A reconnaissance unit wants to look over cover and along tracks without sending people forward.
We need a cabless, unmanned four-wheel vehicle with a sensor head that can be raised. A small special-vehicle shop will build it.

1. Volume is five vehicles a year. Aim for 700,000 euros each without our sensors, and under 20,000 euros of tooling made only for this vehicle.
2. Travelling size: at most 4.7 m long, 2.55 m wide (road limit) and 2.2 m high. With payload it must stay under our trailer's 3,500 kg. At least 350 mm clear under the hull.
3. It carries 200 kg of extra equipment on top, which rises with the sensors.
4. It tows a 1,000 kg trailer with a 76 mm NATO eye up 20 % slopes.
5. It reaches 70 km/h on roads and climbs 60 % with its payload. It drives equally well in both directions and turns within an 11 m circle.
6. One fill lasts a 5 hour patrol. It can also keep watch for 2 hours with no engine running.
7. Our day and thermal sight (150 x 150 x 84 mm, 3 kg) must look from at least 2.3 m above the ground, all the way round.
8. It can be stopped by radio and by hand from outside. Without power it brakes and holds by itself, and it restarts only after a deliberate reset.
9. It works in rain and mud, from -20 to +40 °C.
10. It must fit what we have: 335/80 R20 tyres (1,040 mm across), a forklift with 120 x 50 mm forks 1,140 mm apart between centres, and a 19-inch computer case of 483 x 520 x 300 mm and 68 kg.
11. Our field workshop has hand tools, a hoist and a welding set. It must be able to mend the body and exchange a damaged wheel station.

## Design

**What the numbers ask of the wheels**

I plan for a 2,990 kg vehicle, so 3,190 kg or 31.3 kN with payload. A 60 % slope with 3 % rolling drag asks for 31.3 x (0.514 + 0.026) = 16.9 kN. On a 0.52 m tyre radius that is 2.2 kN·m a wheel. The trailer on 20 % makes 41.1 kN x 0.225 = 9.3 kN, or 1.2 kN·m a wheel, and that has to be continuous. At 70 km/h, 2 % rolling drag on a firm road and the air drag come to about 1.2 kN, or 23 kW at the tyres.

**Engine, battery and where the motors go**

An engine with gearbox and shafts would need a reversing gear for full speed both ways and joints that drive steered wheels, and still a large battery for the silent watch. So a 65 kW diesel generator feeds a 360 V bus with two 6 kWh batteries, and each wheel has its own motor. The middle of the hull stays free for batteries and computers. The price is unsprung mass: I estimate 227 kg for wheel, motor and upright.

A motor acting directly on the wheel would have to give 2,200 N·m; a water-cooled motor that fits inside the rim gives 420. One planetary stage closes the gap. A sun of 17 teeth, three planets of 52 on a fixed carrier and a ring of 121 give 7.12:1. At 97 % efficiency the wheel gets 1,381 N·m rated and 2,900 at peak. Each sun mesh carries 420 / 3 / 0.017 = 8.2 kN at peak over 38 mm of face, so sun and planets are case-hardened 16MnCr5.

**Steering a long, wide vehicle**

Skid steering needs no linkage. But with 3.0 m between axles and friction of 0.7, turning on the spot takes 0.7 x 31.3 x 1.5 = 33 kN·m. Across a 1.99 m track that is 4.3 kN·m a wheel, more than the motors have. Steering one axle by 35 degrees inside and 27 outside gives a circle near 14 m. Steering both gives 8 to 9 m, so each axle gets a 10 kN electric rack.

Turning a standing tyre on dry tarmac takes about 0.9 kN·m. The rack gives 1.1 kN·m a wheel straight ahead, but only 0.7 at full lock. The last of the lock therefore needs a rolling wheel. The kingpins have no caster, as the vehicle drives both ways.

**Wishbones that leave room for the hoses**

Double wishbones give 120 mm of wheel travel each way. The damper stands on the upper arm, so the space between the arms is free for the power cable, resolver lead, two coolant hoses and two brake hoses. They turn there in one free bend, which is their slack for lock and travel.

In hard braking the leading wheels carry about 12.5 kN each. At a friction of 0.7 that puts 12.5 x 0.7 x 700 / 370 = 16.5 kN on the lower ball. Its two legs, 50 x 30 x 4 mm tube, aim almost at the ball and see about 100 MPa. Each eye holds its fork both ways, so the legs need no cross tie.

**A wheel station that stays tight when warm**

The hub runs on two taper roller bearings of 150 mm outside diameter. An aluminium hub would be lighter, but at 60 K warmer it would outgrow the steel cups by 11e-6 x 150 x 60 = 0.10 mm, and the press fit is only 0.09. Ductile iron grows with the cups. At 20 hubs a year a plain two-part sand mould needs only a pattern. Spindle, carrier, gears and motor housing are turned from stock.

A hydraulic caliper on a 350 mm disc has a spring-applied parking piston, held off by pressure.

**Raising the head**

A fixed head at 2.3 m would break the travelling height. A telescopic mast would stand in the centre bay, right above the service batteries, and block their way out through the roof. A lever with a link below it folds flat into the roof and keeps the head level. The batteries then come out under the raised head, which the actuator alone would hold by its screw and brake. So a prop goes in first: a steel channel, 400 mm long, that is set round the actuator's bare rod. The arm comes down about 6 mm of stroke onto it, and the channel then stands between the actuator's tube and the lever's lugs. It travels under the front hood's lid, where it can be fetched before the arm goes up.

The lever is 1,150 mm long and swings 53 degrees, which lifts the head 920 mm. Head, carrier and payload weigh about 264 kg: 264 x 9.81 x 1.15 = 3.0 kN·m, plus some 0.2 for the lever. The 20 kN ball-screw actuator acts at 405 mm when stowed and 312 mm when raised, so it gives 8.1 and 6.2 kN·m. Its travel is 350 of 360 mm. With the arm up the load is 3.2 x cos 53° = 1.9 kN·m, so the prop carries 1.9 / 0.312 = 6 kN. The lever, a 140 x 100 x 5 mm box in 6061-T6, bends at the actuator's lug with 2.6 kN x 0.75 m = 1.9 kN·m, or 26 MPa at rest.

The head turns on a crossed-roller ring, with a slip ring for endless rotation. Its port is open, because an ordinary pane would blind the thermal sight. What stands behind it is sealed, and the drum's floor drains.

**Frame and skin for five a year**

Moulded body panels would each need a mould, and the tooling limit forbids that. Nearly everything is therefore laser-cut, folded, sawn or turned. The frame is welded S355 box tube, mostly 50 x 50 x 4 mm, with 6 mm walls in the upper rails that carry the dampers. Two 160 x 100 mm tubes cross the hull 1,144 mm apart; they tie the frame together and take the forks.

The skin is mostly 3 mm 5052-H32 aluminium, which folds cold and can be welded in the field with a set that suits aluminium. The hoods lift off whole after four screws each, once their cables are unplugged.

The towing hook sits on a 16 mm plate backed by two ribs. The wheels can pull 4 x 2.9 / 0.52 = 22 kN. The plate alone would see about 430 MPa across its holes; with the ribs the channel sees 50.

**Cooling, wiring and the stop circuit**

One cooling pack in the rear hood has a core for the engine and one for the drives, converters and computers. Split rubber seals close the centre body's end walls round the cables and hoses. The head's cables run inside the lever.

There is a stop button at each end and on each flank. Without the one on the right, somebody there would have to step in front of the vehicle or behind it to stop it. The four buttons, the radio stop and a watchdog hold two force-guided relays. When these drop, the main contactors open and the brakes close. The reset works only if relays and contactors have all dropped.

**Order of assembly and service**

Weld and paint the frame. Build each wheel station on the bench, then fit racks, lower wishbones, stations, upper wishbones and dampers. Batteries, computers, tank and generator follow, then actuator, well and arm, the skin, the head, the hoods and last the wheels. A damaged station comes off as one unit. Its upright, motor housing and caliper bracket are reamed together and stay a set.

**Check against the brief**

- Price and tooling: not costed. Folded sheet, one wheel-station design that differs only in the hand of its steering arm, bought drives and a single casting pattern serve them. Both need quotes before release, including the form for spinning the drum's lid.
- Size: met, 4.22 m long, 2.32 m wide and 2.00 m to the rod antennas.
- Mass: 3.19 t with payload by estimate; to be weighed. That leaves 0.31 t for the stronger hub drives.
- Clearance: met, 400 mm under the belly's screw heads on unloaded tyres, which may squash by 50. Beside the wheels the lower ball joints leave only about 280.
- Payload: met for lifting, at both ends of travel. The pan drive's rated 39 N·m allows the payload's centre to sit only about 100 mm off the axis on a 20 % slope. Please tell us where it lies; further out, the drive must be stronger.
- Towing: met, 1.2 kN·m against 1.38 rated.
- Speed: met, 80 km/h at 2,450 degrees a second.
- 60 % slope: not met at a friction of 0.7. Shared evenly, 2.2 kN·m a wheel is within the peak but above the rating. Where the upper wheels slip, the lower ones need more than their peak. The braking load above, scaled to the slope, leaves 6.3 kN on the upper axle, so each lower wheel needs (16.9 - 0.7 x 6.3) / 2 x 0.52 = 3.2 kN·m against 2.9. Each hub needs a wider, stronger motor, for which the rim has room, and an inverter to match; then the climb has to be tested. A higher gear ratio alone would bring the top speed down to about 80 x 2.9 / 3.2 = 72 km/h and still leave the climb no margin.
- Both directions: met; drive and steering are alike at both ends.
- Turning: met, 8 to 9 m. The outer wheels turn about 5 degrees too far at full lock and scrub.
- Patrol: about 32 kW for 5 hours at 0.3 l/kWh is 48 of 79 litres; to be tested off road.
- Silent watch: met on paper, 12 kWh x 0.8 / 3.3 kW = 2.9 hours before converter losses, but only with warm batteries. That they still give the 6.6 kWh for 2 hours at -20 °C isn't shown.
- Sight: met, 2.65 m high and all round.
- Stopping: the logic is met, with a button on every side. Holding on the 60 % slope takes (16.1 - 0.7 x 6.3) / 2 x 0.52 = 3.0 kN·m on each lower wheel. The parking springs have yet to be sized for that, then tested.
- Weather: to be tested. The battery packs have no cooling or heating of their own; which of them they need must be worked out with their maker.
- Interfaces: met for tyres, trailer eye and forks, whose mouths are 152 x 92 mm inside. The computer case has its room, but the model gives it a foot plate and water cooling; whether yours has them is still to be asked.
- Field repair: met if your welding set suits aluminium, which you have yet to confirm, with two slow jobs. A wheel has 72 small screws, and a drive battery comes out only after its half of the roof, its side panel and its shelf.

The model that follows doesn't yet have the stronger hub drive. That holds up its release, as it decides whether the vehicle climbs your slope.

design.py (build123d, millimetres) builds the pieces and their assembly, and ends with product, the parts list, where each made piece names the folder of its shop programs. Its other words: bodies: what moves as one, the first standing still; joins: how the copies of a body hold; joints: a tree, each at 0 in the pose drawn; stops: copies that meet at the end of a range; loops: pins that close a linkage; couples: gears, screws, belts and cables; rolls: how it runs on the floor; springs: their two ends; cables: drawn only; order: each copy with the way it comes from, and how far; show: about six seconds of the product at work; along: threaded on before the wire is fixed; yearly: how many are made in a year; spec: the ratings, loads, sizes and flows of such a product; drives: what moves each axis; tools: tool points with their payload; tolerances: datums, sizes and fits that matter, by piece. Part 1 of 6:

FILE: design.py
"""Gecko: a cabless 4 x 4 hybrid reconnaissance robot with hub motors, four-wheel steering and a lifting sensor head.

x points forward, y to the left, z up; the origin lies on the ground, midway between the axles.
Body panels are drawn in these coordinates, for the front right quarter; everything else about its own origin."""

import itertools
import math
from collections import defaultdict

from build123d import *


# Stock gauges
THIN, SKIN, T5, T6, T8, T10, T13, T16, T19, T25, T32 = 1.9, 3.04, 4.76, 6.35, 7.94, 9.53, 12.7, 15.88, 19.05, 25.4, 31.75
GASKET_T, GASKET_GAP, LIMITER_D = 2, 1.6, 12  # rubber sheet, and the ISO 7089 washers in it that limit its squeeze
BEND_R, STEEL_BEND_R = 4, 6
ROOT_GAP, SLOT_PLAY = 0.05, 0.08  # each side of a welded seam, and of a tube in its slot
PITCH = {3: 0.5, 4: 0.7, 5: 0.8, 6: 1, 8: 1.25, 10: 1.5, 12: 1.75, 16: 2, 20: 2.5}
CLEAR = {3: 3.4, 4: 4.5, 5: 5.5, 6: 6.6, 8: 9, 10: 11, 12: 13.5, 16: 17.5, 20: 22}
RELIEF = {1: 1.5, 1.25: 2, 1.5: 2.5, 2: 3.15, 2.5: 4.15}  # width of the groove behind a thread, by pitch
TAPPING_PILOT = 3.3
RIVET_NUT = {6: (9, 14, 6), 8: (11, 17, 7)}  # hole, length and the depth at which the thread starts
SHRINK_FIT, BOND_GAP = 0.045, 0.06  # a side: large rings that are pressed in, and seats with retaining compound

# Stance
AXLE_X, AXLE_Z = 1500, 520
TYRE_Y, TYRE_R, TYRE_W, TYRE_BLOCKS = 995, 520, 330, 29

# Centre body; sizes run to the inside of the skin
FLANK_Y = 1120 - SKIN
BELLY_Z, SILL_Z, KINK_Z, CREASE_Z, LIP_Z, ROOF_Z = 414, 672, 948, 1220, 1514, 1584
BELLY_X, KINK_X, BODY_X = 730, 914, 1102
RIDGE_Y, STRIP_Y = 400, 150
TUMBLE, ROOF_FALL = 15, 5  # degrees
SEAM, GUSSET_TOP = 3, 545
BELLY_SCREWS = [173 * k for k in range(-4, 5)]
DRAIN_X, DRAIN_HOSE_D = 690, 26
BELLY_DRAINS = [(x, y) for x in (-DRAIN_X, DRAIN_X) for y in (-680, 680)]
SIDE_SCREWS, SIDE_SCREW_Z = [294 * (k - 2.5) for k in range(6)], 695
CANT_SCREWS, CANT_Y = [315 * k for k in range(-3, 4)], 905
BAY_OPENING, BAY_OPENING_Z, COVER_LAND = (1200, 340), 980, 40  # in the left side
BEAM_SCREWS, STRIP_SCREWS = (200, 340), (-100, 0, 100)
OPENING_X, OPENING_R, OPENING_Y = -390, 420, 385
HORN = [(-260, 390), (-260, 200), (-130, 335)]  # the roof's tongue under the drum

# Side hatch, measured along the leaning face from the crease
HATCH_X, HATCH_V, HATCH_W, HATCH_H = -733, 123, 360, 188
HATCH_HINGES, HATCH_LATCHES, LATCH_DROP = (-98, 98), (-130, 130), 36
HINGE_LIFT, HATCH_OPEN = 7, 90
SERVICE_DEPTH = 70

# Camera pods and roof fittings
POD_X, POD_FOOT, POD_CROWN = -390, 308, 285  # middle and half lengths
POD_SECTION = [(822, 1540), (790, 1635), (745, 1639), (610, 1560)]
POD_PORTS = [113 * k for k in range(-2, 3)]
PORT_PLATE, PORT_V, PORT_SCREW_X = (566, 62), 62, 270
BEACON_X, BEACON_YS = 836, (480, 757)
ROD_AT, REAR_WHIP_AT, FRONT_WHIP_AT = (-943, 356), (-941, 765), (945, 366)
BEACON_GLAND_AT = (931, 757)
SATCOM_AT, SATCOM_STUDS = (250, 640), (-110, 110)

# Hoods
HOOD_X, CHEEK_X, END_X, END_Y = 1115, 1858, 2010, 980
END_LEAN, WING_FALL, DECK_FALL = 20, 7.4, 9  # degrees
BEVEL_Y, LIP = 480, 20
NOSE_X, NOSE_Y, NOSE_LOW, NOSE_TOP = 1790, 342, 450, 942
NOSE_RAKE = {"front": 17, "rear": 6}
FLARE_X, FLARE_Y = 1680, 580
LID_W, LID_H, LID_U = 736, 548, 307  # u runs along the deck
LID_HINGES, LID_LATCHES, LID_FINGER_HOLES = (-281, 281), (-270, 270), (-40, 40)
MESH_FROM, MESH_BAR, MESH_TO = 32, 582, 802
MESH_SCREWS, MESH_WASHERS = [(u, v) for u in (70, 215, 295, 750) for v in (-356, 356)], [(574, -330), (574, 330)]
MESH_WASHER, COOLANT_CAP_U, COOLANT_CAP_D = (6.4, 30, 1.5), 72, 50
EAVE_SCREWS, EAVE_SCREW_IN, RIDGE_SCREW, TIP_SCREWS = (1155, 1485, 1815), 28, (1160, 470), [(1912, 844), (1900, 967)]
PANE, PANE_T, PANE_X, PANE_V = (176, 106), 5, 1746, 121
CORNER_PANE_W, END_PANE_W = 104, 320
INDICATOR_X, INDICATOR_V = 1615, 117
LAMP_Y, LAMP_V = 596, 125
GUARD_ROD, GUARD_BEND, GUARD_BAR, GUARD_OFF, GUARD_X, GUARD_VS = 8, 16, 6, 35, 1570, (57, 197)
GUARD_BARS, GUARD_LEGS = (1652, 1812), [(1646, 0), (1800, 0), (1646, 1), (1760, 1)]
GRILLE_W, GRILLE_OFF, GRILLE_VS, GRILLE_BARS, GRILLE_LEG_X = 420, 62, (25, 190), (-120, -40, 40, 120), 170
BASKET_Y, BASKET_Z, BASKET_X, BASKET_TUBE, BASKET_ROD = 386, 1596, (1190, 1916), 20, 12
BASKET_POSTS = (1198, 1350, 1497, 1660, 1825)
BASKET_END_POSTS = (-315, -105, 105, 315)
BASKET_BOWS = (1368, 1807)
MESH_PITCH, MESH_STRAND = (56, 24), 3.4
COUPLING_Z, COUPLING_BOLTS = 595, (86, 56)
NOSE_BUTTON_Y, NOSE_BUTTON_Z, ROAD_CAMERA_AT, FLOOR_GLAND_AT = 170, 780, (380, 1130), (1880, 440)

# Frame
TUBE, WALL, RAIL_WALL, TUBE_R = 50, 4, 6, 6
DOUBLER_X, DOUBLER_H = (1110, 1900), 36
FORK_X, FORK_W, FORK_H, FORK_R = 572, 160, 100, 10
BELLY_BAR = (25, 10)
FORK_TOP = BELLY_Z + BELLY_BAR[1] + FORK_H
RAIL_Y, LOW_Z, WAIST_Z = 250, 455, 687
HIGH_Z, RAIL_END = CREASE_Z - TUBE / 2, 1960
BAY = 2 * RAIL_Y - TUBE
MID_X = 615
ROOF_POSTS = (95, MID_X)
TOWER_XS, TOWER_SCREW_Y = (800, 1020), 120
HOOD_TABS, HOOD_TAB_Y = (1145, 1900), 308
BEARER, BEARER_Z, MOUNT_Y, MOUNT_H = (50, 20), 630, 175, 40
RIB_Y, TOW_RIB_W, TOW_RIB_V = 235, 80, 55
ARCH_SEAL_Z, CORNER_SEAL_Y, BAY_SEAL_Y, HOOD_SEAL_AT = 880, 375, 120, (560, 1310)
CORNER_LINES = {"power": (0, 2, 22), "resolver": (0, 26, 8), "near brake": (19, 16, 8), "far brake": (-19, 16, 8), "near hose": (13, -19, 16), "far hose": (-13, -19, 16)}
FUEL_LINES = {"feed": (-10, 26, 10), "return": (10, 26, 10)}
SEALS = {  # the hole, the wall's thickness, and the place and diameter of each line that passes
    "Corner seal": (80, THIN, CORNER_LINES),
    "Guide insert": (80, T5, CORNER_LINES),
    "Front cable seal": (90, THIN, {"resistor": (0, 18, 18), "rack": (0, -22, 12), "button": (24, -4, 5)}),
    "Rear cable seal": (90, THIN, {"generator": (-14, -2, 28), "cooler": (14, 22, 18), "rack": (10, -26, 12), "engine": (22, -2, 8), "button": (-14, -28, 5)}),
    "Front hose seal": (90, THIN, {"flow": (-17, -8, 24), "back": (17, -8, 24), **FUEL_LINES}),
    "Rear hose seal": (90, THIN, {"flow": (-19, -8, 32), "back": (19, -8, 32), **FUEL_LINES}),
    "Hood seal": (40, THIN, {"supply": (0, 5, 12), "data": (0, -9, 5)}),
}
BAY_WALL_Y, BAY_WALL_LOW, SKID_SCREWS = 231, 665, (800, 1100, 1400, 1700)
ENGINE_WINDOW, ENGINE_WINDOW_Z = (300, 260), 940
TUB_W, TUB_DEPTH, TUB_YS, TUB_GAP = 160, 20, (-830, 830), 0.2
TUB_DOWN, TUB_UP = 275, 100  # along the arch wall, from its kink

# Suspension and steering
# The kingpin leans 12 degrees and meets the ground 144 inside the tread's middle; it has no caster, as the vehicle drives both ways.
PIVOT_Y, PIVOT_SPAN, UPPER_Z = 315, 250, 755
PIVOTS = {"lower": (PIVOT_Y, LOW_Z), "upper": (PIVOT_Y, UPPER_Z)}  # y and z
BALLS = {"lower": (780, 330), "upper": (700, 700)}
BALL_D, BALL_OFFSET, STUD_REACH, STUD_CONE, TAPER = 52, 20, 40, 30, 1 / 10  # lorry joints with taper studs, DIN 71831
LEG, EYE_W, BUSH_D, BALL_CUP_D, TIP_BACK, TIP_W, TIP_T = (30, 50), 40, 36, 65, 55, 104, 50.8
TIP_CANT = {"lower": 12, "upper": 0}  # the lower tip turns up, so that its ball joint stays within its 25 degrees at full droop
BUSH_FLANGE, BUSH_SEAT_L, BUSH_FLOAT, PIVOT_SHIM, PIVOT_HOLE = (46, 2), 19, 0.15, 1, 16.1
TRAVEL = 113  # of the lower ball each way; the tyre moves 120
SADDLE_AT, DAMPER_LIFT, DAMPER_TOP, DAMPER_EYE_W = 285, 66, (395, 1172), 40
SPRING_BORE, SPRING_FITTED = 90, 310
ROAD_SPRINGS = {"Road spring": (17, 8, 400), "Rear road spring": (19, 8.5, 400)}  # wire, active coils and free length: 5.0 and 6.9 kN a wheel, twice that at the stop
# The steering arms point at the vehicle's middle, so that the inner wheel turns 35 degrees at lock and the outer one 27.
TIE_REACH, TIE_CONE, TIE_BALL_D, RACK_STROKE = 32, 26, 40, 107
RACK_X, RACK_BALL_Y, RACK_Z = 85, 255, 593  # x runs from the axle toward the vehicle's middle
STEER_X, STEER_Y, STEER_Z = 200, 630, 560
TIE_Z = STEER_Z - T25 / 2 - TIE_REACH
RACK_FEET = [(x, y) for x in (50, 160) for y in (-150, 150)]
GUIDE_Z = 658

# Hub drive, along the axle from the motor's back
MOTOR_Y = 830
MOTOR_D, MOTOR_L, MOTOR_ROOM, STATOR_D, MOTOR_PCD = 336, 105, 87, 296, 316
SPINDLE_PCD, CARRIER_PCD, BRAKE_PCD, RING_PCD, CAP_PCD, RIM_PCD, CUP_PCD, STATOR_PCD = 168, 75, 214, 264, 320, 468, 86, 284
MOTOR_ANGLES, STATOR_ANGLES = (24, 41, 58), (30, 90, 150, 205, 270, 335)  # the stator fits one way only
SHAFT_BEARINGS, HUB_BEARINGS, SPINDLE_END = (101, 146), (136, 190), 222
BRAKE_Z, BRAKE_T, BRAKE_SEAT, HAT_T, HUB_FLANGE, HUB_FACE, BEARING_SHIM = 142, 22, 208, 8, 227, 245, 1
MODULE, SUN_TEETH, PLANET_TEETH, RING_TEETH, GEAR_W, BACKLASH = 2, 17, 52, 121, 38, 0.16
PLANET_R = MODULE * (SUN_TEETH + PLANET_TEETH) / 2
HUB_RATIO = RING_TEETH / SUN_TEETH
RING_D, RING_W, RING_Z, NEEDLE_D = 280, 43, HUB_FACE - 3, 37
DISC_FACE, CAP_FACE, CAP_D, RIM_SCREWS = HUB_FACE + T16, 307, 282, 72
PLUG_R, PLUG_ANGLES = 117, (-22.5, 22.5)
SOCKETS, NIPPLES = [(-98, 77), (98, 77)], [(-118, -68), (118, -68)]
THREAD_DEPTH = {"motor": 24, "bracket": 21, "resolver": 12, "carrier": 28, "brake": 20, "ring": 22, "cap": 19, "post": 24, "trunnion": 14, "pin": 15, "clamp": 12}
SPINDLE_R, SPINDLE_FLANGE, CAP_WALL, DOWEL, DOWEL_DEPTH, CARRIER_COUNTERBORE = 96, 15, 12, 12, 18, (19, 13)
CALIPER_BOLTS, BRACKET_ANGLES, BRACKET_DOWEL_ANGLES = [(-56, 188), (56, 188)], (43, 55, 125, 137), (68, 112)
HOSE_CLAMP, HOSE_CLAMP_Z, STATOR_SINK = (36, 30, 25), 45, 13.5

# Lever arm
HEAD_X, LEVER_X, LEVER_Z, LEVER_L, LINK_DROP = -380, 910, 1520, 1150, 190
OUTLET_D, PAN_RECESS = 50, 12
LEVER_TUBE, LEVER_WALL, LEVER_TIP, LEVER_TAIL, LEVER_MITRE = (140, 100), 5, 42, 45, 29
LIFT = 920
LIFT_ANGLE = round(math.degrees(math.asin(LIFT / LEVER_L)), 1)
BOSS_D, BOSS_L, PIN_D, BUSH_OD, FORK_GAP = 60, 146, 30, 36, 151
LINK_Y = 55
RAM_LUG, RAM_FOOT_Z, RAM_EYE_W, RAM_GAP = (-400, -80), 575, 40, 41
LEVER_DOUBLER = (200, 130)
PROP, PROP_AT, PROP_SCREWS = (400, 54, 60), (1450, -320), [(-150, 0), (150, 0)]  # length, and width and depth inside; its place in the front hood
COVER_X, COVER_SCREWS = (36, 1020), [(x, y) for x in (268, 528, 788) for y in (-55, 55)]
WELL_R, WELL_TOP = 430, 1576
TROUGH_Y, TROUGH_END, DAM_H, COLLAR_X, COLLAR_R, WELL_DRAINS = 185, 765, 45, 558, 90, (-785, 715)
WELL_SCREWS, WELL_END_SCREWS = [(x, y) for x in (-250, 0, 250) for y in (-RAIL_Y, RAIL_Y)], [(x, y) for x in (-340, 340) for y in (-90, 90)]
WELL_COVER, WELL_OPENING = (710, 2 * RAIL_Y + 30, 110), (650, BAY + 4, 80)
CARRIER_Z, PAD_H, SLEW_D, SLEW_RECESS = 1588, 50, 210, 1

# Sensor head, from the underside of its floor
HEAD_Z, HEAD_TURN = 1630, 45
DRUM_R, DRUM_H = 350, 238
LID_R, LID_SKIRT, LID_PCD, LID_COUNT = 378, 52, 460, 12
PORT_HALF, PORT_Z = 45, (22, 185)  # degrees; heights
POST_R, POST_D, POST_ANGLES = 318, 32, (52, 105, 155, 205, 255, 308)
SLEW_H, SLEW_PCDS, PAN_PCD, SERVO_PCD = 25, (113, 187), 46, 102
PAN_SERVO_D, PAN_SERVO_DROP, TORQUE_ARM, TORQUE_BUSH = 90, 6, 85, (22, 16)
TILT_X, TILT_Z, YOKE_Y, CRADLE_Y, CRADLE_DROP, TILT = 262, 104, 95, 85, 42, 30
YOKE_SCREWS, SIGHT_X = [(x, y) for x in (-38, 38) for y in (-65, 65)], -15
CAMERA_X, CAMERA_Y, CAMERA_ZS = 150, 163, {"Zoom camera": 52, "Infrared camera": 125}
BRACKET_FEET = [(-35, -30), (35, -30)]

# Equipment
BATTERY_X, BATTERY_Y, BATTERY_RAIL, BATTERY_THREADS = 520, 620, (500, 30, 15), (-220, 0, 220)
BATTERY_SCREWS = [(x, y) for x in (-BATTERY_X, BATTERY_X) for y in BATTERY_THREADS]
SHELF, SHELF_SCREWS = (1280, 640), [(x, y) for x in (-MID_X, MID_X) for y in (-270, 270)]
SHELF_Z = WAIST_Z + TUBE / 2
COOLER_X, COOLER, COOLER_FOOT_L = 1505, (560, 660, 150), 616
RESISTOR_X, RESISTOR = 1665, (310, 2 * RAIL_Y + 40)
COOLER_FEET, RESISTOR_FEET = ([(x, y) for x in (-half, half) for y in (-RAIL_Y, RAIL_Y)] for half in (295, 135))
NODE_AT = (1400, 700)
SCANNERS, SCANNER_DIP = [(1780, -950, -45), (1780, 950, 45), (1860, 0, 0)], 12  # x, y and heading; they sweep the ground from 6 m on
BOARD, BOARD_T, BOARD_HOLES = (190, 90), 1.6, [(x, y) for x in (-90, 90) for y in (-40, 40)]
BOARD_PLUGS = {"supply": -75, "key": -60, "reset": -43, "contactors": -22, "controller": 1, "body button": 24, "front button": 47, "rear button": 70}  # along its lower edge


# ---------------------------------------------------------------- Drawing aids

X, Y, Z = Vector(1, 0, 0), Vector(0, 1, 0), Vector(0, 0, 1)
LOW, HIGH = (Align.CENTER, Align.CENTER, Align.MIN), (Align.CENTER, Align.CENTER, Align.MAX)


def sin(degrees):
    return math.sin(math.radians(degrees))


def cos(degrees):
    return math.cos(math.radians(degrees))


def tan(degrees):
    return math.tan(math.radians(degrees))


def polar(r, angles):
    return [(r * cos(a), r * sin(a)) for a in angles]


def bolt_circle(pcd, count, first=0):
    return polar(pcd / 2, [first + 360 * k / count for k in range(count)])


def grid(dx, dy):
    """The four corners of a rectangle about the origin."""
    return [(i * dx / 2, j * dy / 2) for i in (-1, 1) for j in (-1, 1)]


def level(z, up=1):
    """The plane at height z, facing up or down, with x and y unchanged when it faces up."""
    return Plane((0, 0, z), x_dir=X, z_dir=Z * up)


def facing(point, normal, x_dir=None):
    return Plane(Vector(point), x_dir=x_dir, z_dir=normal)


def spot(plane, u, v, w=0):
    return plane.from_local_coords((u, v, w))


def meet(a, b, c):
    """The point where three planes meet."""
    p, q, r = a.z_dir, b.z_dir, c.z_dir
    return (q.cross(r) * p.dot(a.origin) + r.cross(p) * q.dot(b.origin) + p.cross(q) * r.dot(c.origin)) / p.dot(q.cross(r))


def at_x(x):
    return facing((x, 0, 0), X)


def at_y(y):
    return facing((0, y, 0), Y)


def other_side(v):
    return Vector(v.X, -v.Y, v.Z)


def filleted(points, radii, closed):
    """The edges of a polyline whose corners are rounded."""
    runs, edges = [], []
    for k, (p, r) in enumerate(zip(points, radii)):
        if not r or not closed and k in (0, len(points) - 1):
            runs.append((p, None, p))
            continue
        a, b = (points[k - 1] - p).normalized(), (points[(k + 1) % len(points)] - p).normalized()
        half = a.get_angle(b) / 2
        runs.append((p + a * (r / tan(half)), p + (a + b).normalized() * (r / sin(half) - r), p + b * (r / tan(half))))
    for k, (start, middle, end) in enumerate(runs):
        if middle is not None:
            edges.append(Edge.make_three_point_arc(start, middle, end))
        following = runs[(k + 1) % len(runs)][0]
        if (closed or k < len(runs) - 1) and (following - end).length > 1e-6:
            edges.append(Edge.make_line(end, following))
    return edges


def outline(points, plane=Plane.XY):
    """A face through corners (u, v) or (u, v, radius)."""
    return Face(Wire(filleted([spot(plane, *p[:2]) for p in points], [p[2] if len(p) > 2 else 0 for p in points], True)))


def oblong(w, h, r=0, at=(0, 0)):
    return [(at[0] + i * w / 2, at[1] + j * h / 2, r) for i, j in ((-1, -1), (1, -1), (1, 1), (-1, 1))]


def both_sides(half):
    """Corners for x > 0, and their mirror images."""
    return [*half, *((-p[0], *p[1:]) for p in reversed(half) if p[0])]


def slab(points, t, plane=Plane.XY, mode=Mode.ADD):
    extrude(outline(points, plane), t, dir=plane.z_dir, mode=mode)


def window(points, t, plane=Plane.XY):
    slab(points, t + 2, plane.offset(-1), Mode.SUBTRACT)


def block(x, y, z, mode=Mode.ADD):
    """A box between the limits x, y and z."""
    with Locations((sum(x) / 2, sum(y) / 2, sum(z) / 2)):
        Box(x[1] - x[0], y[1] - y[0], z[1] - z[0], mode=mode)


def boss(d, h, points=((0, 0),), plane=Plane.XY, mode=Mode.ADD):
    """Cylinders that stand on the plane; with a negative h they hang under it."""
    with Locations(*(plane.location * Pos(*p) for p in points)):
        Cylinder(d / 2, abs(h), align=LOW if h > 0 else HIGH, mode=mode)


def holes(d, depth, points=((0, 0),), plane=Plane.XY):
    """Holes from the plane along its normal; against it with a negative depth."""
    boss(d, depth, points, plane, Mode.SUBTRACT)


def tapped(d, depth, points, plane):
    """Blind threads, with the tap drill's hole two pitches deeper."""
    holes(d, depth, points, plane)
    holes(round(d - PITCH[d] + 0.01, 1), depth + math.copysign(2 * PITCH[d], depth), points, plane)


def rivet_nut_holes(d, points, plane, wall):
    """In a wall whose outside is the plane, countersunk for the nuts' small heads."""
    r = RIVET_NUT[d][0] / 2
    with Locations(*(plane.location * Pos(*p) for p in points)):
        CounterSinkHole(r, r + 0.5, wall + 1, 90)


def chamfered(profile):
    """(r, z) corners; a third number breaks that corner by so much."""
    out = []
    for k, p in enumerate(profile):
        if len(p) == 2:
            out.append(p)
            continue
        for q in (profile[k - 1], profile[(k + 1) % len(profile)]):
            share = p[2] / math.dist(p[:2], q[:2])
            out.append((p[0] + (q[0] - p[0]) * share, p[1] + (q[1] - p[1]) * share))
    return out


def turned(profile, mode=Mode.ADD):
    revolve(outline(chamfered(profile), Plane.XZ), Axis.Z, mode=mode)


def ring(bore, d, z0, z1, edge=0.5):
    return [(bore / 2, z0, edge), (d / 2, z0, edge), (d / 2, z1, edge), (bore / 2, z1, edge)]


def stud(d, z, length, pitch=None):
    """(r, z) corners of a threaded end that runs from a shoulder at z toward -z, with its relief."""
    pitch = pitch or PITCH[d]
    root, groove = d / 2 - 0.7 * pitch, z - RELIEF[pitch]
    return [(root, z), (root, groove), (d / 2, groove), (d / 2, z - length, 0.7 * pitch)]


def thickened(line, t):
    """The closed section of a wall, t thick on the left of a line of corners (u, v) or (u, v, radius)."""
    ways = [(Vector(*b[:2]) - Vector(*a[:2])).normalized() for a, b in itertools.pairwise(line)]
    far = []
    for p, a, b in zip(line, [ways[0], *ways], [*ways, ways[-1]]):
        q = Vector(*p[:2]) + Z.cross(a + b) * (t / (1 + a.dot(b)))
        far.append((q.X, q.Y, *(r - math.copysign(t, a.cross(b).Z) for r in p[2:])))
    return [*line, *far[::-1]]


def hexagon(flats):
    return polar(flats / 2 / cos(30), range(0, 360, 60))


def box_tube(x0, x1, w=TUBE, h=TUBE, wall=WALL, r=TUBE_R, mitres=(0, 0), skew=0):
    """A box section along x; a mitre moves its end along x by tan(mitre) times z, and the skew its far end by tan(skew) times y."""
    start = Plane.YZ.offset(x0 - h)
    slab(oblong(w, h, r), x1 - x0 + 2 * h, start)
    window(oblong(w - 2 * wall, h - 2 * wall, r - wall), x1 - x0 + 2 * h, start)
    split(bisect_by=facing((x0, 0, 0), (1, 0, -tan(mitres[0]))), keep=Keep.TOP)
    split(bisect_by=facing((x1, 0, 0), (1, -tan(skew), -tan(mitres[1]))), keep=Keep.BOTTOM)


def bent_rod(points, d, r, wall=0):
    """Rod or tube along a polyline with bends of centre-line radius r."""
    points = [Vector(p) for p in points]
    end = facing(points[0], points[1] - points[0])
    section = Face(Wire.make_circle(d / 2, end), [Wire.make_circle(d / 2 - wall, end)] if wall else [])
    sweep(section, Wire(filleted(points, [r] * len(points), False)))


def normal_of(corners):
    return sum(((b - corners[0]).cross(c - corners[0]) for b, c in zip(corners[1:], corners[2:])), Vector()).normalized()


def inset(corners, gaps):
    """The polygon with each edge set back by its gap."""
    n = normal_of(corners)
    walls = [facing(a, n.cross(b - a)).offset(g) for a, b, g in zip(corners, [*corners[1:], corners[0]], gaps)]
    return [meet(walls[k - 1], walls[k], facing(corners[0], n)) for k in range(len(corners))]


def folded(facets, t, outward, r=BEND_R, gap=0, notch=0):
    """Folded sheet. Facets are the corners of its flats on one face; the metal lies on the first one's outward side.
    Each later facet shares an edge with an earlier one and is bent there; free edges are set back by gap,
    and with a notch the bends stop so far short of the corners."""
    facets = [[Vector(p) for p in f] for f in facets]
    if normal_of(facets[0]).dot(Vector(outward)) < 0:
        facets[0].reverse()
    place = lambda f, p: next((k for k, q in enumerate(f) if (p - q).length < 1e-4), None)
    gaps, bends = [[gap] * len(f) for f in facets], []
    for j, child in enumerate(facets[1:], 1):
        i, a = next((i, a) for i, f in enumerate(facets[:j]) for a in range(len(f)) if None not in (place(child, f[a - 1]), place(child, f[a])))
        p, q = facets[i][a - 1], facets[i][a]
        if (place(child, p) + 1) % len(child) == place(child, q):
            child.reverse()
        b, axis, n = place(child, p), (q - p).normalized(), normal_of(facets[i])
        turn = math.degrees(math.atan2(n.cross(normal_of(child)).dot(axis), n.dot(normal_of(child))))
        gaps[i][a - 1] = gaps[j][b - 1] = (r if turn > 0 else r + t) * tan(abs(turn) / 2)
        bends.append((i, a, j, b, axis, n, turn))
    flats = [inset(f, g) for f, g in zip(facets, gaps)]
    for i, a, j, b, axis, n, turn in [] if notch else bends:
        for pick, pair in ((max, ((i, a - 1), (j, b))), (min, ((i, a), (j, b - 1)))):
            common = pick(flats[f][k].dot(axis) for f, k in pair)
            for f, k in pair:
                flats[f][k] += axis * (common - flats[f][k].dot(axis))
    solids = [Solid.extrude(Face(Wire.make_polygon(f)), normal_of(f) * t) for f in flats]
    for i, a, j, b, axis, n, turn in bends:
        p, q = flats[i][a - 1] + axis * notch, flats[i][a] - axis * notch
        hinge = Axis(p - n * r, axis) if turn > 0 else Axis(p + n * (r + t), -axis)
        solids.append(Solid.revolve(Face(Wire.make_polygon([p, q, q + n * t, p + n * t])), abs(turn), hinge))
    add(solids[0].fuse(*solids[1:], tol=1e-5).clean())


def folded_strip(section, x0, x1, t, outward, r=BEND_R):
    """Sheet folded to a section of (y, z) corners, from x0 to x1."""
    folded([[(x0, *a), (x1, *a), (x1, *b), (x0, *b)] for a, b in zip(section, section[1:])], t, outward, r)


def flat_frame(corners, outward):
    """The plane of a flat panel, with its origin in the first corner."""
    n = normal_of(corners)
    return facing(corners[0], n if n.dot(Vector(outward)) > 0 else -n, corners[1] - corners[0])


def flat_corners(corners, plane, gap=ROOT_GAP):
    return [tuple(plane.to_local_coords(p))[:2] for p in inset(corners, [gap] * len(corners))]


def handed(side):
    """Turns the right-hand piece into the left-hand one."""
    if side == "left":
        mirror(about=Plane.XZ, mode=Mode.REPLACE)


def involute_teeth(teeth, inner, outer, thicken):
    """Edges of involute teeth between two radii, the first tooth on +x; thicken widens them at the pitch circle."""
    pitch = MODULE * teeth / 2
    base = pitch * cos(20)
    inv = lambda r: (lambda a: math.tan(a) - a)(math.acos(min(base / r, 1)))
    half = lambda r: math.degrees((math.pi * MODULE / 2 + thicken) / (2 * pitch) + inv(pitch) - inv(r))
    point = lambda r, a: Vector(r * cos(a), r * sin(a))
    foot, edges = max(inner, base), []
    radii = (foot, (2 * foot + outer) / 3 if foot == base else (foot + outer) / 2, outer)
    for k in range(teeth):
        mid, step = 360 * k / teeth, 360 / teeth
        rise, fall = [point(r, mid - half(r)) for r in radii], [point(r, mid + half(r)) for r in reversed(radii)]
        roots = [point(inner, a) for a in (mid - half(foot), mid + half(foot), mid + step - half(foot))]
        edges += [Edge.make_three_point_arc(*rise), Edge.make_line(rise[-1], fall[0]), Edge.make_three_point_arc(*fall), Edge.make_line(roots[1], roots[2])]
        if foot > inner:
            edges += [Edge.make_line(roots[0], rise[0]), Edge.make_line(fall[-1], roots[1])]
    return Wire(edges)


def cut_teeth(teeth, z0, z1):
    """Hobs a blank between z0 and z1."""
    # The flanks are not ground after hardening
    pitch = MODULE * teeth / 2
    form = involute_teeth(teeth, pitch - 1.25 * MODULE, pitch + MODULE + 0.2, -BACKLASH)
    extrude(Face(Wire.make_circle(pitch + 3 * MODULE), [form]).moved(Pos(0, 0, z0)), z1 - z0, dir=Z, mode=Mode.SUBTRACT)


def diamonds(inside, width, height):
    """The openings of a mesh about the origin whose corners all pass the test inside(u, v)."""
    du, dv = MESH_PITCH
    shrink = 1 - MESH_STRAND * math.hypot(du, dv) / (du * dv)
    cells = [(i * du / 2, j * dv / 2) for i in range(-int(width / du), int(width / du) + 1) for j in range(-int(height / dv), int(height / dv) + 1) if (i + j) % 2 == 0]
    shapes = [[(u + a * du * shrink / 2, v + b * dv * shrink / 2) for a, b in ((1, 0), (0, 1), (-1, 0), (0, -1))] for u, v in cells]
    return [Wire.make_polygon(s) for s in shapes if all(inside(*p) for p in s)]


# ---------------------------------------------------------------- Standard parts

CAP_HEAD = {3: 5.5, 4: 7, 5: 8.5, 6: 10, 8: 13, 10: 16, 12: 18, 16: 24}
BUTTON_HEAD = {3: (5.7, 1.65), 4: (7.6, 2.2), 5: (9.5, 2.75), 6: (10.5, 3.3), 8: (14, 4.4)}
FLATS = {6: 10, 8: 13, 10: 16, 12: 18, 16: 24, 20: 30, 24: 36}
HEX_HEAD = {8: 5.3, 10: 6.4, 12: 7.5, 16: 10}
NUT_HEIGHT = {6: (5.2, 7), 8: (6.8, 9.2), 10: (8.4, 11.4), 12: (10.8, 14.4), 16: (14.8, 19.6), 20: (18, 24), 24: (21.5, 28.7)}


def shank(d, length):
    return [(d / 2, -length + 0.6), (d / 2 - 0.6, -length), (0, -length)]


def make_cap_screw(d, length):
    with BuildPart() as screw:
        turned([(0, d), (CAP_HEAD[d] / 2, d, d / 12), (CAP_HEAD[d] / 2, 0), (d / 2, 0), *shank(d, length)])
        slab(hexagon(0.8 * d), d, level(0.45 * d), Mode.SUBTRACT)
    return screw.part


def make_button_screw(d, length):
    head, high = BUTTON_HEAD[d]
    with BuildPart() as screw:
        turned([(0, high), (0.2 * head, high), (0.45 * head, 0.4 * high), (head / 2, 0.15 * high), (head / 2, 0), (d / 2, 0), *shank(d, length)])
        slab(hexagon(0.55 * d), d, level(0.4 * high), Mode.SUBTRACT)
    return screw.part


def make_countersunk_screw(d, length):
    with BuildPart() as screw:
        turned([(0, 0), (1.12 * d, 0), (d / 2, -0.62 * d), *shank(d, length)])
        slab(hexagon(0.62 * d), d, level(-0.44 * d), Mode.SUBTRACT)
    return screw.part


def make_hex_bolt(d, length):
    with BuildPart() as bolt:
        turned([(0, 0), (d / 2, 0), *shank(d, length)])
        slab(hexagon(FLATS[d]), HEX_HEAD[d])
    return bolt.part


def make_tapping_screw(d, length):
    with BuildPart() as screw:
        turned([(0, 3.5), (2.6, 3.5), (4, 2), (4, 0), (d / 2, 0), (d / 2, 0.8 * d - length), (0.4, -length), (0, -length)])
    return screw.part


def make_lock_nut(d):
    body, whole = NUT_HEIGHT[d]
    with BuildPart() as nut:
        slab(hexagon(FLATS[d]), body)
        turned([(0, body), (0.47 * FLATS[d], body), (0.4 * FLATS[d], whole), (0, whole)])
        holes(d, whole)
    return nut.part


def make_thin_nut(d):
    with BuildPart() as nut:
        slab(hexagon(FLATS[d]), d / 2)
        holes(d, d / 2)
    return nut.part


def make_rivet_nut(d):
    hole, length, start = RIVET_NUT[d]
    with BuildPart() as nut:  # without the bulge that it is upset to behind the wall
        turned([(d / 2, -length), (hole / 2, -length, 0.5), (hole / 2, -0.5), (hole / 2 + 0.5, 0), (d / 2 + 0.3, 0), (d / 2 + 0.3, -start), (d / 2, -start)])
    return nut.part


CLINCH_HOLE = 8.7


def make_clinch_nut():
    with BuildPart() as nut:
        turned([(3, -0.9), (CLINCH_HOLE / 2, -0.9), (CLINCH_HOLE / 2, 0), (5.5, 0), (5.5, 4), (3, 4)])
    return nut.part


def make_ring(bore, d, width, edge=0.5):
    """A bearing ring, seal or sleeve that stands on z = 0."""
    with BuildPart() as part:
        turned(ring(bore, d, 0, width, edge))
    return part.part


def make_pin(d, length):
    with BuildPart() as pin:
        turned([(0, 0), (d / 2, 0, d / 10), (d / 2, length, d / 10), (0, length)])
    return pin.part


# ---------------------------------------------------------------- Body: the planes of its skin, front right

FLANK = facing((0, -FLANK_Y, 0), -Y, X)
SIDE = facing((0, -FLANK_Y, CREASE_Z), (0, -cos(TUMBLE), sin(TUMBLE)), X)
SHOULDER = facing((0, -RIDGE_Y, ROOF_Z), (0, -sin(ROOF_FALL), cos(ROOF_FALL)), X)
EAVES = SIDE.offset(SKIN + ROOT_GAP)
CREASE = level(CREASE_Z)
PEAK = Vector(HOOD_X, -RIDGE_Y, ROOF_Z)
WING = facing(PEAK, (tan(WING_FALL), -tan(ROOF_FALL), 1))
DECK = facing((HOOD_X, 0, ROOF_Z), (sin(DECK_FALL), 0, cos(DECK_FALL)), (cos(DECK_FALL), 0, -sin(DECK_FALL)))
END = facing((END_X, 0, CREASE_Z), (cos(END_LEAN), 0, sin(END_LEAN)), Y)
CHEEK_RUN = Vector(END_X - CHEEK_X, FLANK_Y - END_Y, 0)
CHEEK = facing(Vector(CHEEK_X, -FLANK_Y, CREASE_Z) + CHEEK_RUN / 2, CHEEK_RUN.cross(Z).normalized() * cos(TUMBLE) + Z * sin(TUMBLE), CHEEK_RUN)
WING_TIP = meet(WING, END, CHEEK)
BEVEL_TIP = meet(END, at_y(-BEVEL_Y), level(WING_TIP.Z))
DECK_TIP = meet(END, DECK, at_y(-RIDGE_Y))
ARCH_LEAN = math.degrees(math.atan2(KINK_X - BELLY_X, KINK_Z - BELLY_Z))
ARCH = facing((BELLY_X, 0, BELLY_Z), (cos(ARCH_LEAN), 0, -sin(ARCH_LEAN)), Y)
UPPER_ARCH_LEAN = math.degrees(math.atan2(BODY_X - KINK_X, CREASE_Z - KINK_Z))
BELOW_KINK, ABOVE_KINK = (facing((KINK_X, 0, KINK_Z), (cos(lean), 0, -sin(lean)), Y) for lean in (ARCH_LEAN, UPPER_ARCH_LEAN))


def arch_x(z):
    return BELLY_X + (z - BELLY_Z) * tan(ARCH_LEAN)


def on_roof(x, y):
    """(u, v) on the shoulder for a place given as x and distance from the middle."""
    return x, (RIDGE_Y - y) / cos(ROOF_FALL)


def make_belly_plate():
    with BuildPart() as plate:
        slab(oblong(2 * BELLY_X - 4, 2 * FLANK_Y - 2, 5), T5)
        holes(CLEAR[8], T5, [(x, y) for x in BELLY_SCREWS for y in BELLY_BAR_YS])
        holes(16, T5, BELLY_DRAINS)
        holes(DRAIN_HOSE_D + 1, T5, [(-DRAIN_X, 0), (DRAIN_X, 0)])
    return plate.part


def make_sill():
    low = BELLY_Z - 4
    with BuildPart() as sill:
        slab(both_sides([(arch_x(low) - ROOT_GAP, low), (arch_x(SILL_Z) - ROOT_GAP, SILL_Z)]), SKIN)
        for x in (-FORK_X, FORK_X):
            window(oblong(FORK_W + 2 * SLOT_PLAY, FORK_H + 2 * SLOT_PLAY, FORK_R + SLOT_PLAY, (x, FORK_TOP - FORK_H / 2)), SKIN)
    return sill.part


def make_arch_gusset():
    """Stiffens the foot of the front arch wall."""
    low, top, off = BELLY_Z + 2, GUSSET_TOP, (THIN + ROOT_GAP) / cos(ARCH_LEAN)
    with BuildPart() as gusset:
        slab([(arch_x(low) + off, low), (arch_x(top) + off + 3, low, 2), (arch_x(top) + off + 3, top), (arch_x(top) + off, top)], SKIN)
    return gusset.part


def make_arch_wall():
    """The steel bulkhead behind each wheel arch, notched for the rails."""
    edge, rail = FLANK_Y + SKIN, (RAIL_Y + TUBE / 2 + SLOT_PLAY, RAIL_Y - TUBE / 2 - SLOT_PLAY)
    upper = lambda y, z: (KINK_X + (BODY_X - KINK_X) * (z - KINK_Z) / (CREASE_Z - KINK_Z), y, z)
    lower = lambda y, z: (arch_x(z), y, z)
    notched = lambda z, to: both_sides([(rail[1], z), (rail[1], to), (rail[0], to), (rail[0], z), (edge, z), (edge, KINK_Z)])
    with BuildPart() as wall:
        folded([[lower(*p) for p in notched(BELLY_Z + 1, LOW_Z + TUBE / 2 + THIN * sin(ARCH_LEAN))], [upper(*p) for p in notched(CREASE_Z - ROOT_GAP, HIGH_Z - TUBE / 2 - SLOT_PLAY)]], THIN, X, 3)
        for seal, y in (("Corner seal", CORNER_SEAL_Y), ("Front cable seal", BAY_SEAL_Y)):
            holes(SEALS[seal][0], THIN, [(-y, ARCH_SEAL_V), (y, ARCH_SEAL_V)], ARCH)
        for y in TUB_YS:  # a window for each wheel tub, right through the bend
            window(oblong(TUB_W, TUB_DOWN + THIN, 0, (y, (THIN - TUB_DOWN) / 2)), THIN, BELOW_KINK)
            window(oblong(TUB_W, TUB_UP + THIN, 0, (y, (TUB_UP - THIN) / 2)), THIN, ABOVE_KINK)
    return wall.part


ARCH_SEAL_V = (ARCH_SEAL_Z - BELLY_Z) / cos(ARCH_LEAN)


def make_wheel_tub():
    """Closes a window in the arch wall from behind, and gives the inner tyre its room at full lock and bump. Its corners are welded shut."""
    (top, rise), = polar(TUB_UP, [UPPER_ARCH_LEAN - ARCH_LEAN])
    side = [(-TUB_DOWN, -TUB_DEPTH), (top, -TUB_DEPTH), (top, rise + TUB_GAP), (0, TUB_GAP), (-TUB_DOWN, TUB_GAP)]
    across = lambda a, b: [(-TUB_W / 2, *a), (TUB_W / 2, *a), (TUB_W / 2, *b), (-TUB_W / 2, *b)]
    floor, ends = across(*side[:2]), [across(*side[1:3]), across(side[-1], side[0])]
    with BuildPart() as tub:
        folded([floor, *ends, *([(x, *p) for p in side] for x in (-TUB_W / 2, TUB_W / 2))], THIN, -Z, 3, TUB_GAP, notch=1)
    return tub.part


def make_upper_bulkhead():
    wall, top = at_x(BODY_X), SHOULDER.offset(SKIN)
    corners = [meet(wall, SIDE.offset(SKIN), CREASE), meet(wall, SIDE.offset(SKIN), top), meet(wall, top, level(ROOF_Z + SKIN))]
    with BuildPart() as plate:
        slab(both_sides([(-p.Y, p.Z) for p in corners]), THIN)
        holes(SEALS["Hood seal"][0], THIN, HOOD_SEALS)
    return plate.part


HOOD_SEALS = [(s * HOOD_SEAL_AT[0], HOOD_SEAL_AT[1]) for s in (-1, 1)]
STOP_BUTTON_AT, BUTTON_HOLE = {"right": (-HATCH_X, HATCH_V), "left": (HATCH_X, HATCH_V)}, 22.5


def make_skid_plate():
    with BuildPart() as plate:
        slab(oblong(SKID_SCREWS[-1] - SKID_SCREWS[0] + 90, 2 * RAIL_Y + 40, 10, ((SKID_SCREWS[0] + SKID_SCREWS[-1]) / 2, 0)), T5)
        holes(CLEAR[8], T5, [(x, s * RAIL_Y) for x in SKID_SCREWS for s in (-1, 1)])
    return plate.part


def make_bay_wall(which):
    """Shear panels in the frame's side, behind the wheel. The engine's have a window for its cooling air, its oil filter and its filler."""
    low, top, posts = LOW_Z + TUBE / 2, HIGH_Z - TUBE / 2, (POST_XS[0] - TUBE / 2, POST_XS[0] + TUBE / 2, POST_XS[1] - TUBE / 2)
    top_x = KINK_X + (BODY_X - KINK_X) * (top - KINK_Z) / (CREASE_Z - KINK_Z)
    with BuildPart() as wall:
        if which == "inner":
            slab([(arch_x(low) + SEAM, low), (posts[0], low), (posts[0], top), (top_x + SEAM, top), (KINK_X + SEAM, KINK_Z)], THIN)
        else:
            slab([(posts[1], BAY_WALL_LOW), (posts[2], BAY_WALL_LOW), (posts[2], top), (posts[1], top)], THIN)
        if which == "engine":
            window(oblong(*ENGINE_WINDOW, 50, (AXLE_X, ENGINE_WINDOW_Z)), THIN)
    return wall.part


def make_side_panel(side):
    """Lower and upper face, and a flange that lies under the roof."""
    low, seat = SILL_Z + SEAM, SHOULDER.offset(-SKIN)
    ends = lambda a, b: [meet(at_x(x), a, b) for x in (BODY_X - SEAM, SEAM - BODY_X)]
    crease, top, inner = ends(SIDE, FLANK), ends(SIDE, seat), ends(seat, at_y(35 - CANT_Y))
    face = [(x, -FLANK_Y, z) for x, z in both_sides([(arch_x(low) - SEAM, low), (KINK_X - SEAM, KINK_Z), (BODY_X - SEAM, CREASE_Z - 2), (BODY_X - SEAM, CREASE_Z)])]
    with BuildPart() as panel:
        folded([face, crease + top[::-1], top + inner[::-1]], SKIN, -Y)
        holes(CLEAR[6], SKIN, [(x, SIDE_SCREW_Z) for x in SIDE_SCREWS], FLANK)
        holes(CLEAR[6] + 1, SKIN, [on_roof(x, CANT_Y) for x in CANT_SCREWS], seat)
        holes(BUTTON_HOLE, SKIN, [STOP_BUTTON_AT[side]], SIDE)
        if side == "right":
            window(oblong(HATCH_W + 2 * SEAM, HATCH_H + 2 * SEAM, 3, (HATCH_X, HATCH_V)), SKIN, SIDE)
        else:
            window(oblong(*BAY_OPENING, 30, (0, BAY_OPENING_Z)), SKIN, FLANK)
            holes(CLINCH_HOLE, SKIN, shifted(BAY_COVER_SCREWS, 0, BAY_OPENING_Z), FLANK)
        handed(side)
    return panel.part


BAY_COVER = (*(size + 2 * COVER_LAND for size in BAY_OPENING), 30)
BAY_COVER_SCREWS = [(i * (BAY_OPENING[0] + COVER_LAND) / 6, j * (BAY_OPENING[1] + COVER_LAND) / 2) for i in range(-3, 4) for j in (-1, 0, 1) if j or abs(i) == 3]


def make_bay_cover():
    """Behind it lie the fuses, the 360 V isolator and the brake fluid's reservoir."""
    with BuildPart() as cover:
        slab(oblong(*BAY_COVER), SKIN)
        holes(CLEAR[6], SKIN, BAY_COVER_SCREWS)
    return cover.part


def make_gasket(outside, inside, screws):
    with BuildPart() as gasket:
        slab(oblong(*outside), GASKET_T)
        window(oblong(*inside), GASKET_T)
        holes(LIMITER_D - 0.4, GASKET_T, screws)
    return gasket.part


def make_bay_gasket():
    return make_gasket(BAY_COVER, (*BAY_OPENING, 30), BAY_COVER_SCREWS)


def make_hatch():
    with BuildPart() as door:
        slab(oblong(HATCH_W, HATCH_H, 2), SKIN)
        holes(12.5, SKIN, [(x, HATCH_H / 2 - LATCH_DROP) for x in HATCH_LATCHES])
    return door.part


def make_hatch_frame():
    with BuildPart() as frame:
        slab(oblong(HATCH_W + 50, HATCH_H + 44, 6), SKIN)
        window(oblong(HATCH_W - 24, HATCH_H - 20, 8), SKIN)
    return frame.part


SERVICE_BUTTON, SERVICE_KEY, SERVICE_SOCKETS, BOARD_AT = (-125, 10), (-60, 10), [(-125, -45), (-60, -45)], (75, -5)


def make_service_box():
    """Behind the hatch: carries the reset button, the main key, two sockets and the stop board."""
    half, w = HATCH_H / 2, HATCH_W / 2 + 8
    section = [(-w, 0), (-w, -SERVICE_DEPTH), (w, -SERVICE_DEPTH), (w, 0)]
    with BuildPart() as box:
        folded([[(a[0], -half, a[1]), (a[0], half, a[1]), (b[0], half, b[1]), (b[0], -half, b[1])] for a, b in zip(section, section[1:])], SKIN, -X)
        holes(BUTTON_HOLE, -SKIN, [SERVICE_BUTTON, SERVICE_KEY, *SERVICE_SOCKETS], level(-SERVICE_DEPTH))
        holes(4.2, -SKIN, [(BOARD_AT[0] + x, BOARD_AT[1] + y) for x, y in BOARD_HOLES], level(-SERVICE_DEPTH))
    return box.part


def make_hinge(part, stop=False):
    """Weld-on hinge along x, its pin HINGE_LIFT above the skin; the stop is a nose on the fixed half."""
    end = Plane.YZ.offset(0.5 if part == "moving" else -37.5)
    with BuildPart() as hinge:
        boss(12, 37, plane=end)
        if part == "moving":
            slab([(2, -HINGE_LIFT), (11, -HINGE_LIFT), (5, 1), (2, 1)], 37, end)
            holes(6.1, 25, plane=end)
        else:
            slab([(-11, -HINGE_LIFT), (-2, -HINGE_LIFT), (-2, 1), (-5, 1)], 37, end)
            boss(6, 60, plane=end)
        if stop:
            slab([(0, 0), (HINGE_LIFT, 2), (HINGE_LIFT, 9), (0, 5)], 37, end)
    return hinge.part


def make_latch_body():
    with BuildPart() as body:
        turned([(3.55, -2.5), (11, -2.5), (11, 0), (6, 0), (6, 9.5), (3.55, 9.5)])
    return body.part


def make_latch_cam():
    with BuildPart() as cam:
        turned([(0, -3), (3.5, -3), (3.5, 9.6), (5, 9.6), (5, 12, 1), (0, 12)])
        slab([(-8, -8, 7), (8, -8, 7), (8, LATCH_DROP + 2, 5), (-8, LATCH_DROP + 2, 5)], 3, level(-SKIN - 3))
        boss(7, -4)
        block((-0.8, 0.8), (-6, 6), (10.5, 12), Mode.SUBTRACT)
    return cam.part


def roof_opening():
    """The round opening for the head, flattened inside the ridges, less the two tongues."""
    with BuildSketch() as sketch:
        with Locations((OPENING_X, 0)):
            Circle(OPENING_R)
            Rectangle(3 * OPENING_R, 2 * OPENING_Y, mode=Mode.INTERSECT)
        for s in (-1, 1):
            add(outline([(x, s * y) for x, y in (*HORN, (HORN[-1][0], HORN[0][1]))]), mode=Mode.SUBTRACT)
    return sketch.sketch


STUD_HOLE = 12.5
BEAM_X = BODY_X - TUBE / 2


def make_roof(side):
    """Half the roof: flat, shoulder and a lip that laps over the side panel."""
    roof, wall = level(ROOF_Z), at_x(0)
    section = [meet(wall, roof, at_y(-STRIP_Y - SEAM)), SHOULDER.origin, meet(wall, SHOULDER, EAVES), meet(wall, EAVES, level(LIP_Z - 4))]
    with BuildPart() as panel:
        folded_strip([(p.Y, p.Z) for p in section], 2 - BODY_X, BODY_X - 2, SKIN, Z)
        extrude(roof_opening().moved(Pos(0, 0, ROOF_Z - 1)), SKIN + 2, dir=Z, mode=Mode.SUBTRACT)
        holes(CLEAR[6], SKIN, [(x, -y) for x in (-BEAM_X, BEAM_X) for y in BEAM_SCREWS] + [(x, -RAIL_Y) for x in ROOF_POSTS], roof)
        holes(CLEAR[6], SKIN, [on_roof(x, CANT_Y) for x in CANT_SCREWS], SHOULDER)
        holes(STUD_HOLE, SKIN, [(x, -y) for x, y in (ROD_AT, FRONT_WHIP_AT)], roof)
        extra = [BEACON_GLAND_AT] if side == "right" else [(SATCOM_AT[0] + x, SATCOM_AT[1]) for x in SATCOM_STUDS]
        holes(STUD_HOLE, SKIN, [on_roof(*p) for p in (REAR_WHIP_AT, *((BEACON_X, y) for y in BEACON_YS), *extra)], SHOULDER)
        window(oblong(500, 110, 20, on_roof(POD_X, 730)), SKIN, SHOULDER)
        handed(side)
    return panel.part


def make_roof_strip(end):
    """The fixed lengths of the roof's middle strip, behind the head and ahead of the arm."""
    x0, x1, screw_x = (2 - BODY_X, OPENING_X, -BEAM_X) if end == "rear" else (COVER_X[1] + 2 * SEAM, BODY_X - 2, BEAM_X)
    with BuildPart() as strip:
        slab(oblong(x1 - x0, 2 * STRIP_Y, 0, ((x0 + x1) / 2, 0)), SKIN)
        if end == "rear":
            holes(2 * OPENING_R, SKIN, [(OPENING_X, 0)])
        holes(CLEAR[6], SKIN, [(screw_x, y) for y in STRIP_SCREWS])
    return strip.part


# Camera pod, about its own middle in x
POD_PLANES = [facing((0, -a[0], a[1]), (0, a[1] - b[1], a[0] - b[0]), X) for a, b in zip(POD_SECTION, POD_SECTION[1:])]
POD_END = facing((POD_FOOT, 0, POD_SECTION[0][1]), (POD_SECTION[1][1] - POD_SECTION[0][1], 0, POD_FOOT - POD_CROWN))
POD_FRONT = POD_PLANES[0]

def pod_corners(lift):
    seat = SHOULDER.offset(SKIN + lift)
    return [meet(POD_END, a, b) for a, b in zip([seat, *POD_PLANES], [*POD_PLANES, seat])]


POD_END_FRAME = flat_frame(pod_corners(0), X)


def make_pod_shell():
    right = pod_corners(0)
    left = [Vector(-p.X, p.Y, p.Z) for p in right]
    with BuildPart() as shell:
        folded([[right[k], right[k + 1], left[k + 1], left[k]] for k in range(3)], SKIN, -Y, gap=ROOT_GAP)
        window(oblong(510, 46, 6, (0, PORT_V)), SKIN, POD_FRONT)
        holes(TAPPING_PILOT, SKIN, [(x, PORT_V) for x in (-PORT_SCREW_X, PORT_SCREW_X)], POD_FRONT)
    return shell.part


def make_pod_end():
    with BuildPart() as end:
        slab(flat_corners(pod_corners(0), POD_END_FRAME), SKIN)
    return end.part


def make_port_plate():
    with BuildPart() as plate:
        slab(oblong(*PORT_PLATE, 3), THIN)
        holes(32.5, THIN, [(x, 0) for x in POD_PORTS])
        holes(4.6, THIN, [(-PORT_SCREW_X, 0), (PORT_SCREW_X, 0)])
    return plate.part


def make_wide_camera():
    with BuildPart() as camera:
        turned([(0, -48), (14, -48), (14, -16), (16, -14), (16, 0), (24, 0), (24, 3, 1), (19, 3), (18, 0.8), (9, 0.8), (5, 2.2), (0, 2.6)])
    return camera.part


def make_camera_nut():
    with BuildPart() as nut:
        slab(hexagon(37), 6)
        holes(32, 6)
    return nut.part


# Hoods
FLOOR_TOP = level(CREASE_Z + SKIN)
SCANNER_FEET, NODES = [(0, -35), (0, 35)], [(NODE_AT[0], s * NODE_AT[1]) for s in (-1, 1)]
SCANNER_SEATS, SCANNER_BRACKET_FEET = [Pos(x, y, CREASE_Z + SKIN) * Rot(0, 0, heading - 90) for x, y, heading in SCANNERS], [(-28, 112), (28, 112)]
COOLER_TANK = (COOLER_X - COOLER[0] / 2 - 85, 90)  # its inner face and half its width


def make_hood_floor(end):
    """Open over the cooler or the brake resistor, which stay on the rails when the hood is lifted off."""
    start = at_x(HOOD_X)
    half = [meet(FLOOR_TOP, a, b) for a, b in ((start, SIDE), (SIDE, CHEEK), (CHEEK, END))]
    corners = half + [other_side(p) for p in reversed(half)]
    near, far = COOLER_X - COOLER_FOOT_L / 2 - 7, RESISTOR_X + RESISTOR[0] / 2 + 5
    if end == "rear":
        edge = [(COOLER_TANK[0] - 6, COOLER_TANK[1] + 100, 10), (near, COOLER_TANK[1] + 100, 10), (near, COOLER[1] / 2 + 7, 10), (far, COOLER[1] / 2 + 7, 10)]
    else:
        edge = [(x, RESISTOR[1] / 2 + 6, 10) for x in (near, far)]
    with BuildPart() as floor:
        slab([(*p, BEND_R + 1) for p in flat_corners(corners, FLOOR_TOP)], SKIN)
        window(edge + [(x, -y, r) for x, y, r in reversed(edge)], SKIN)
        holes(CLEAR[6], SKIN, [(x + u, y + v) for x, y in NODES for u, v in SCANNER_FEET])
        holes(CLEAR[6], SKIN, [tuple((seat * Pos(*p)).position)[:2] for seat in SCANNER_SEATS for p in SCANNER_BRACKET_FEET])
        holes(CLINCH_HOLE, SKIN, [(x, s * HOOD_TAB_Y) for x in HOOD_TABS for s in (-1, 1)])
        holes(STUD_HOLE, SKIN, [FLOOR_GLAND_AT])
        if end == "front":
            holes(CLINCH_HOLE, SKIN, shifted(PROP_SCREWS, *PROP_AT))
    return floor.part


HOOD_RIB_X = HOOD_X + 2


def make_hood_rib():
    """Closes the hood's inner end, and carries its sides and top to the two screws beside it."""
    far, side, wing, deck = at_x(HOOD_RIB_X + SKIN), *(plane.offset(-ROOT_GAP) for plane in (SIDE, WING, DECK))
    half = [meet(far, a, b) for a, b in ((FLOOR_TOP, side), (side, wing), (wing, deck))]
    with BuildPart() as rib:
        slab(both_sides([(-p.Y, p.Z, r) for p, r in zip(half, (0, 10, 0))]), SKIN)
        for y, z in HOOD_SEALS:
            window(oblong(300, 150, 50, (y + math.copysign(80, y), z + 45)), SKIN)
    return rib.part


SCANNER_KNEE = 70
SCANNER_RAMP = facing((0, 0, SCANNER_KNEE * tan(SCANNER_DIP)), (0, sin(SCANNER_DIP), cos(SCANNER_DIP)), Y)


def make_scanner_bracket():
    """Looks along +y."""
    with BuildPart() as bracket:
        folded_strip([(125, 0), (SCANNER_KNEE, 0), (-30, (SCANNER_KNEE + 30) * tan(SCANNER_DIP))], -48, 48, T6, Z, 10)
        holes(6, T6, SCANNER_BRACKET_FEET)
        holes(CLEAR[6], T6, SCANNER_FEET, SCANNER_RAMP)
    return bracket.part


WIPER_AT, WIPER_HOLE = (-20, 40), 8.5
PANE_SCREWS, PANE_EDGE_SCREWS = [(35, -30), (35, 30)], [(0, -66), (0, 66)]


def pane_opening(width):
    return oblong(width - 24, PANE[1] - 38, 8, (0, -7))


def shifted(points, u, v):
    return [(p[0] + u, p[1] + v, *p[2:]) for p in points]


def make_hood_side(side):
    """The side and the cheek at the corner, with their sensor windows."""
    start, under = at_x(HOOD_X), WING.offset(-2)
    fold = [meet(SIDE, CHEEK, CREASE), meet(SIDE, CHEEK, under)]
    with BuildPart() as panel:
        folded([[meet(start, SIDE, CREASE), *fold, meet(start, SIDE, under)], [*fold, WING_TIP, meet(CHEEK, END, CREASE)]], SKIN, -Y, gap=ROOT_GAP)
        window(oblong(92, PANE[1] - 38, 8, (PANE_X - 28, PANE_V - 7)), SKIN, SIDE)
        window(shifted(pane_opening(CORNER_PANE_W), 0, PANE_V), SKIN, CHEEK)
        holes(WIPER_HOLE, SKIN, shifted([WIPER_AT], PANE_X, PANE_V), SIDE)
        holes(WIPER_HOLE, SKIN, [(0, PANE_V + WIPER_AT[1])], CHEEK)
        holes(TAPPING_PILOT, SKIN, shifted(PANE_SCREWS + PANE_EDGE_SCREWS, PANE_X, PANE_V), SIDE)
        holes(CLEAR[8], SKIN, [(INDICATOR_X, INDICATOR_V)], SIDE)
        holes(CLEAR[6], SKIN, [(x, GUARD_VS[k]) for x, k in GUARD_LEGS], SIDE)
        handed(side)
    return panel.part


WING_FOLD = flat_frame([PEAK, WING_TIP, BEVEL_TIP], Z)
WING_SCREWS = [facing(meet(WING, SIDE.offset(-EAVE_SCREW_IN), at_x(x)), WING.z_dir) for x in EAVE_SCREWS]  # they close threads for stowage
WING_SCREWS += [facing(meet(facet, at_x(x), at_y(-y)), facet.z_dir) for facet, (x, y) in zip((WING, WING_FOLD, WING), (RIDGE_SCREW, *TIP_SCREWS))]


def make_hood_wing(side):
    """The top over the wheel: cross-broken from the peak to the corner, with a lip over the side."""
    start = at_x(HOOD_X)
    eaves = [meet(start, WING, EAVES), meet(CHEEK, WING, EAVES)]
    lip = [meet(p, WING.offset(-LIP), EAVES) for p in (start, CHEEK)]
    with BuildPart() as wing:
        folded([[PEAK, *eaves, WING_TIP], [*eaves, *lip[::-1]], [PEAK, WING_TIP, BEVEL_TIP]], SKIN, Z, gap=ROOT_GAP)
        for seat in WING_SCREWS:
            holes(CLINCH_HOLE, SKIN + 2, plane=seat.offset(-1))
        handed(side)
    return wing.part


BEVEL_CORNERS = [PEAK, DECK_TIP, BEVEL_TIP]
BEVEL_FRAME = flat_frame(BEVEL_CORNERS, Z)


def make_hood_bevel():
    with BuildPart() as bevel:
        slab([tuple(BEVEL_FRAME.to_local_coords(p))[:2] for p in inset(BEVEL_CORNERS, [ROOT_GAP, ROOT_GAP, 0.6])], SKIN)
    return bevel.part


GRILLE_YS = (-LAMP_Y, 0, LAMP_Y)
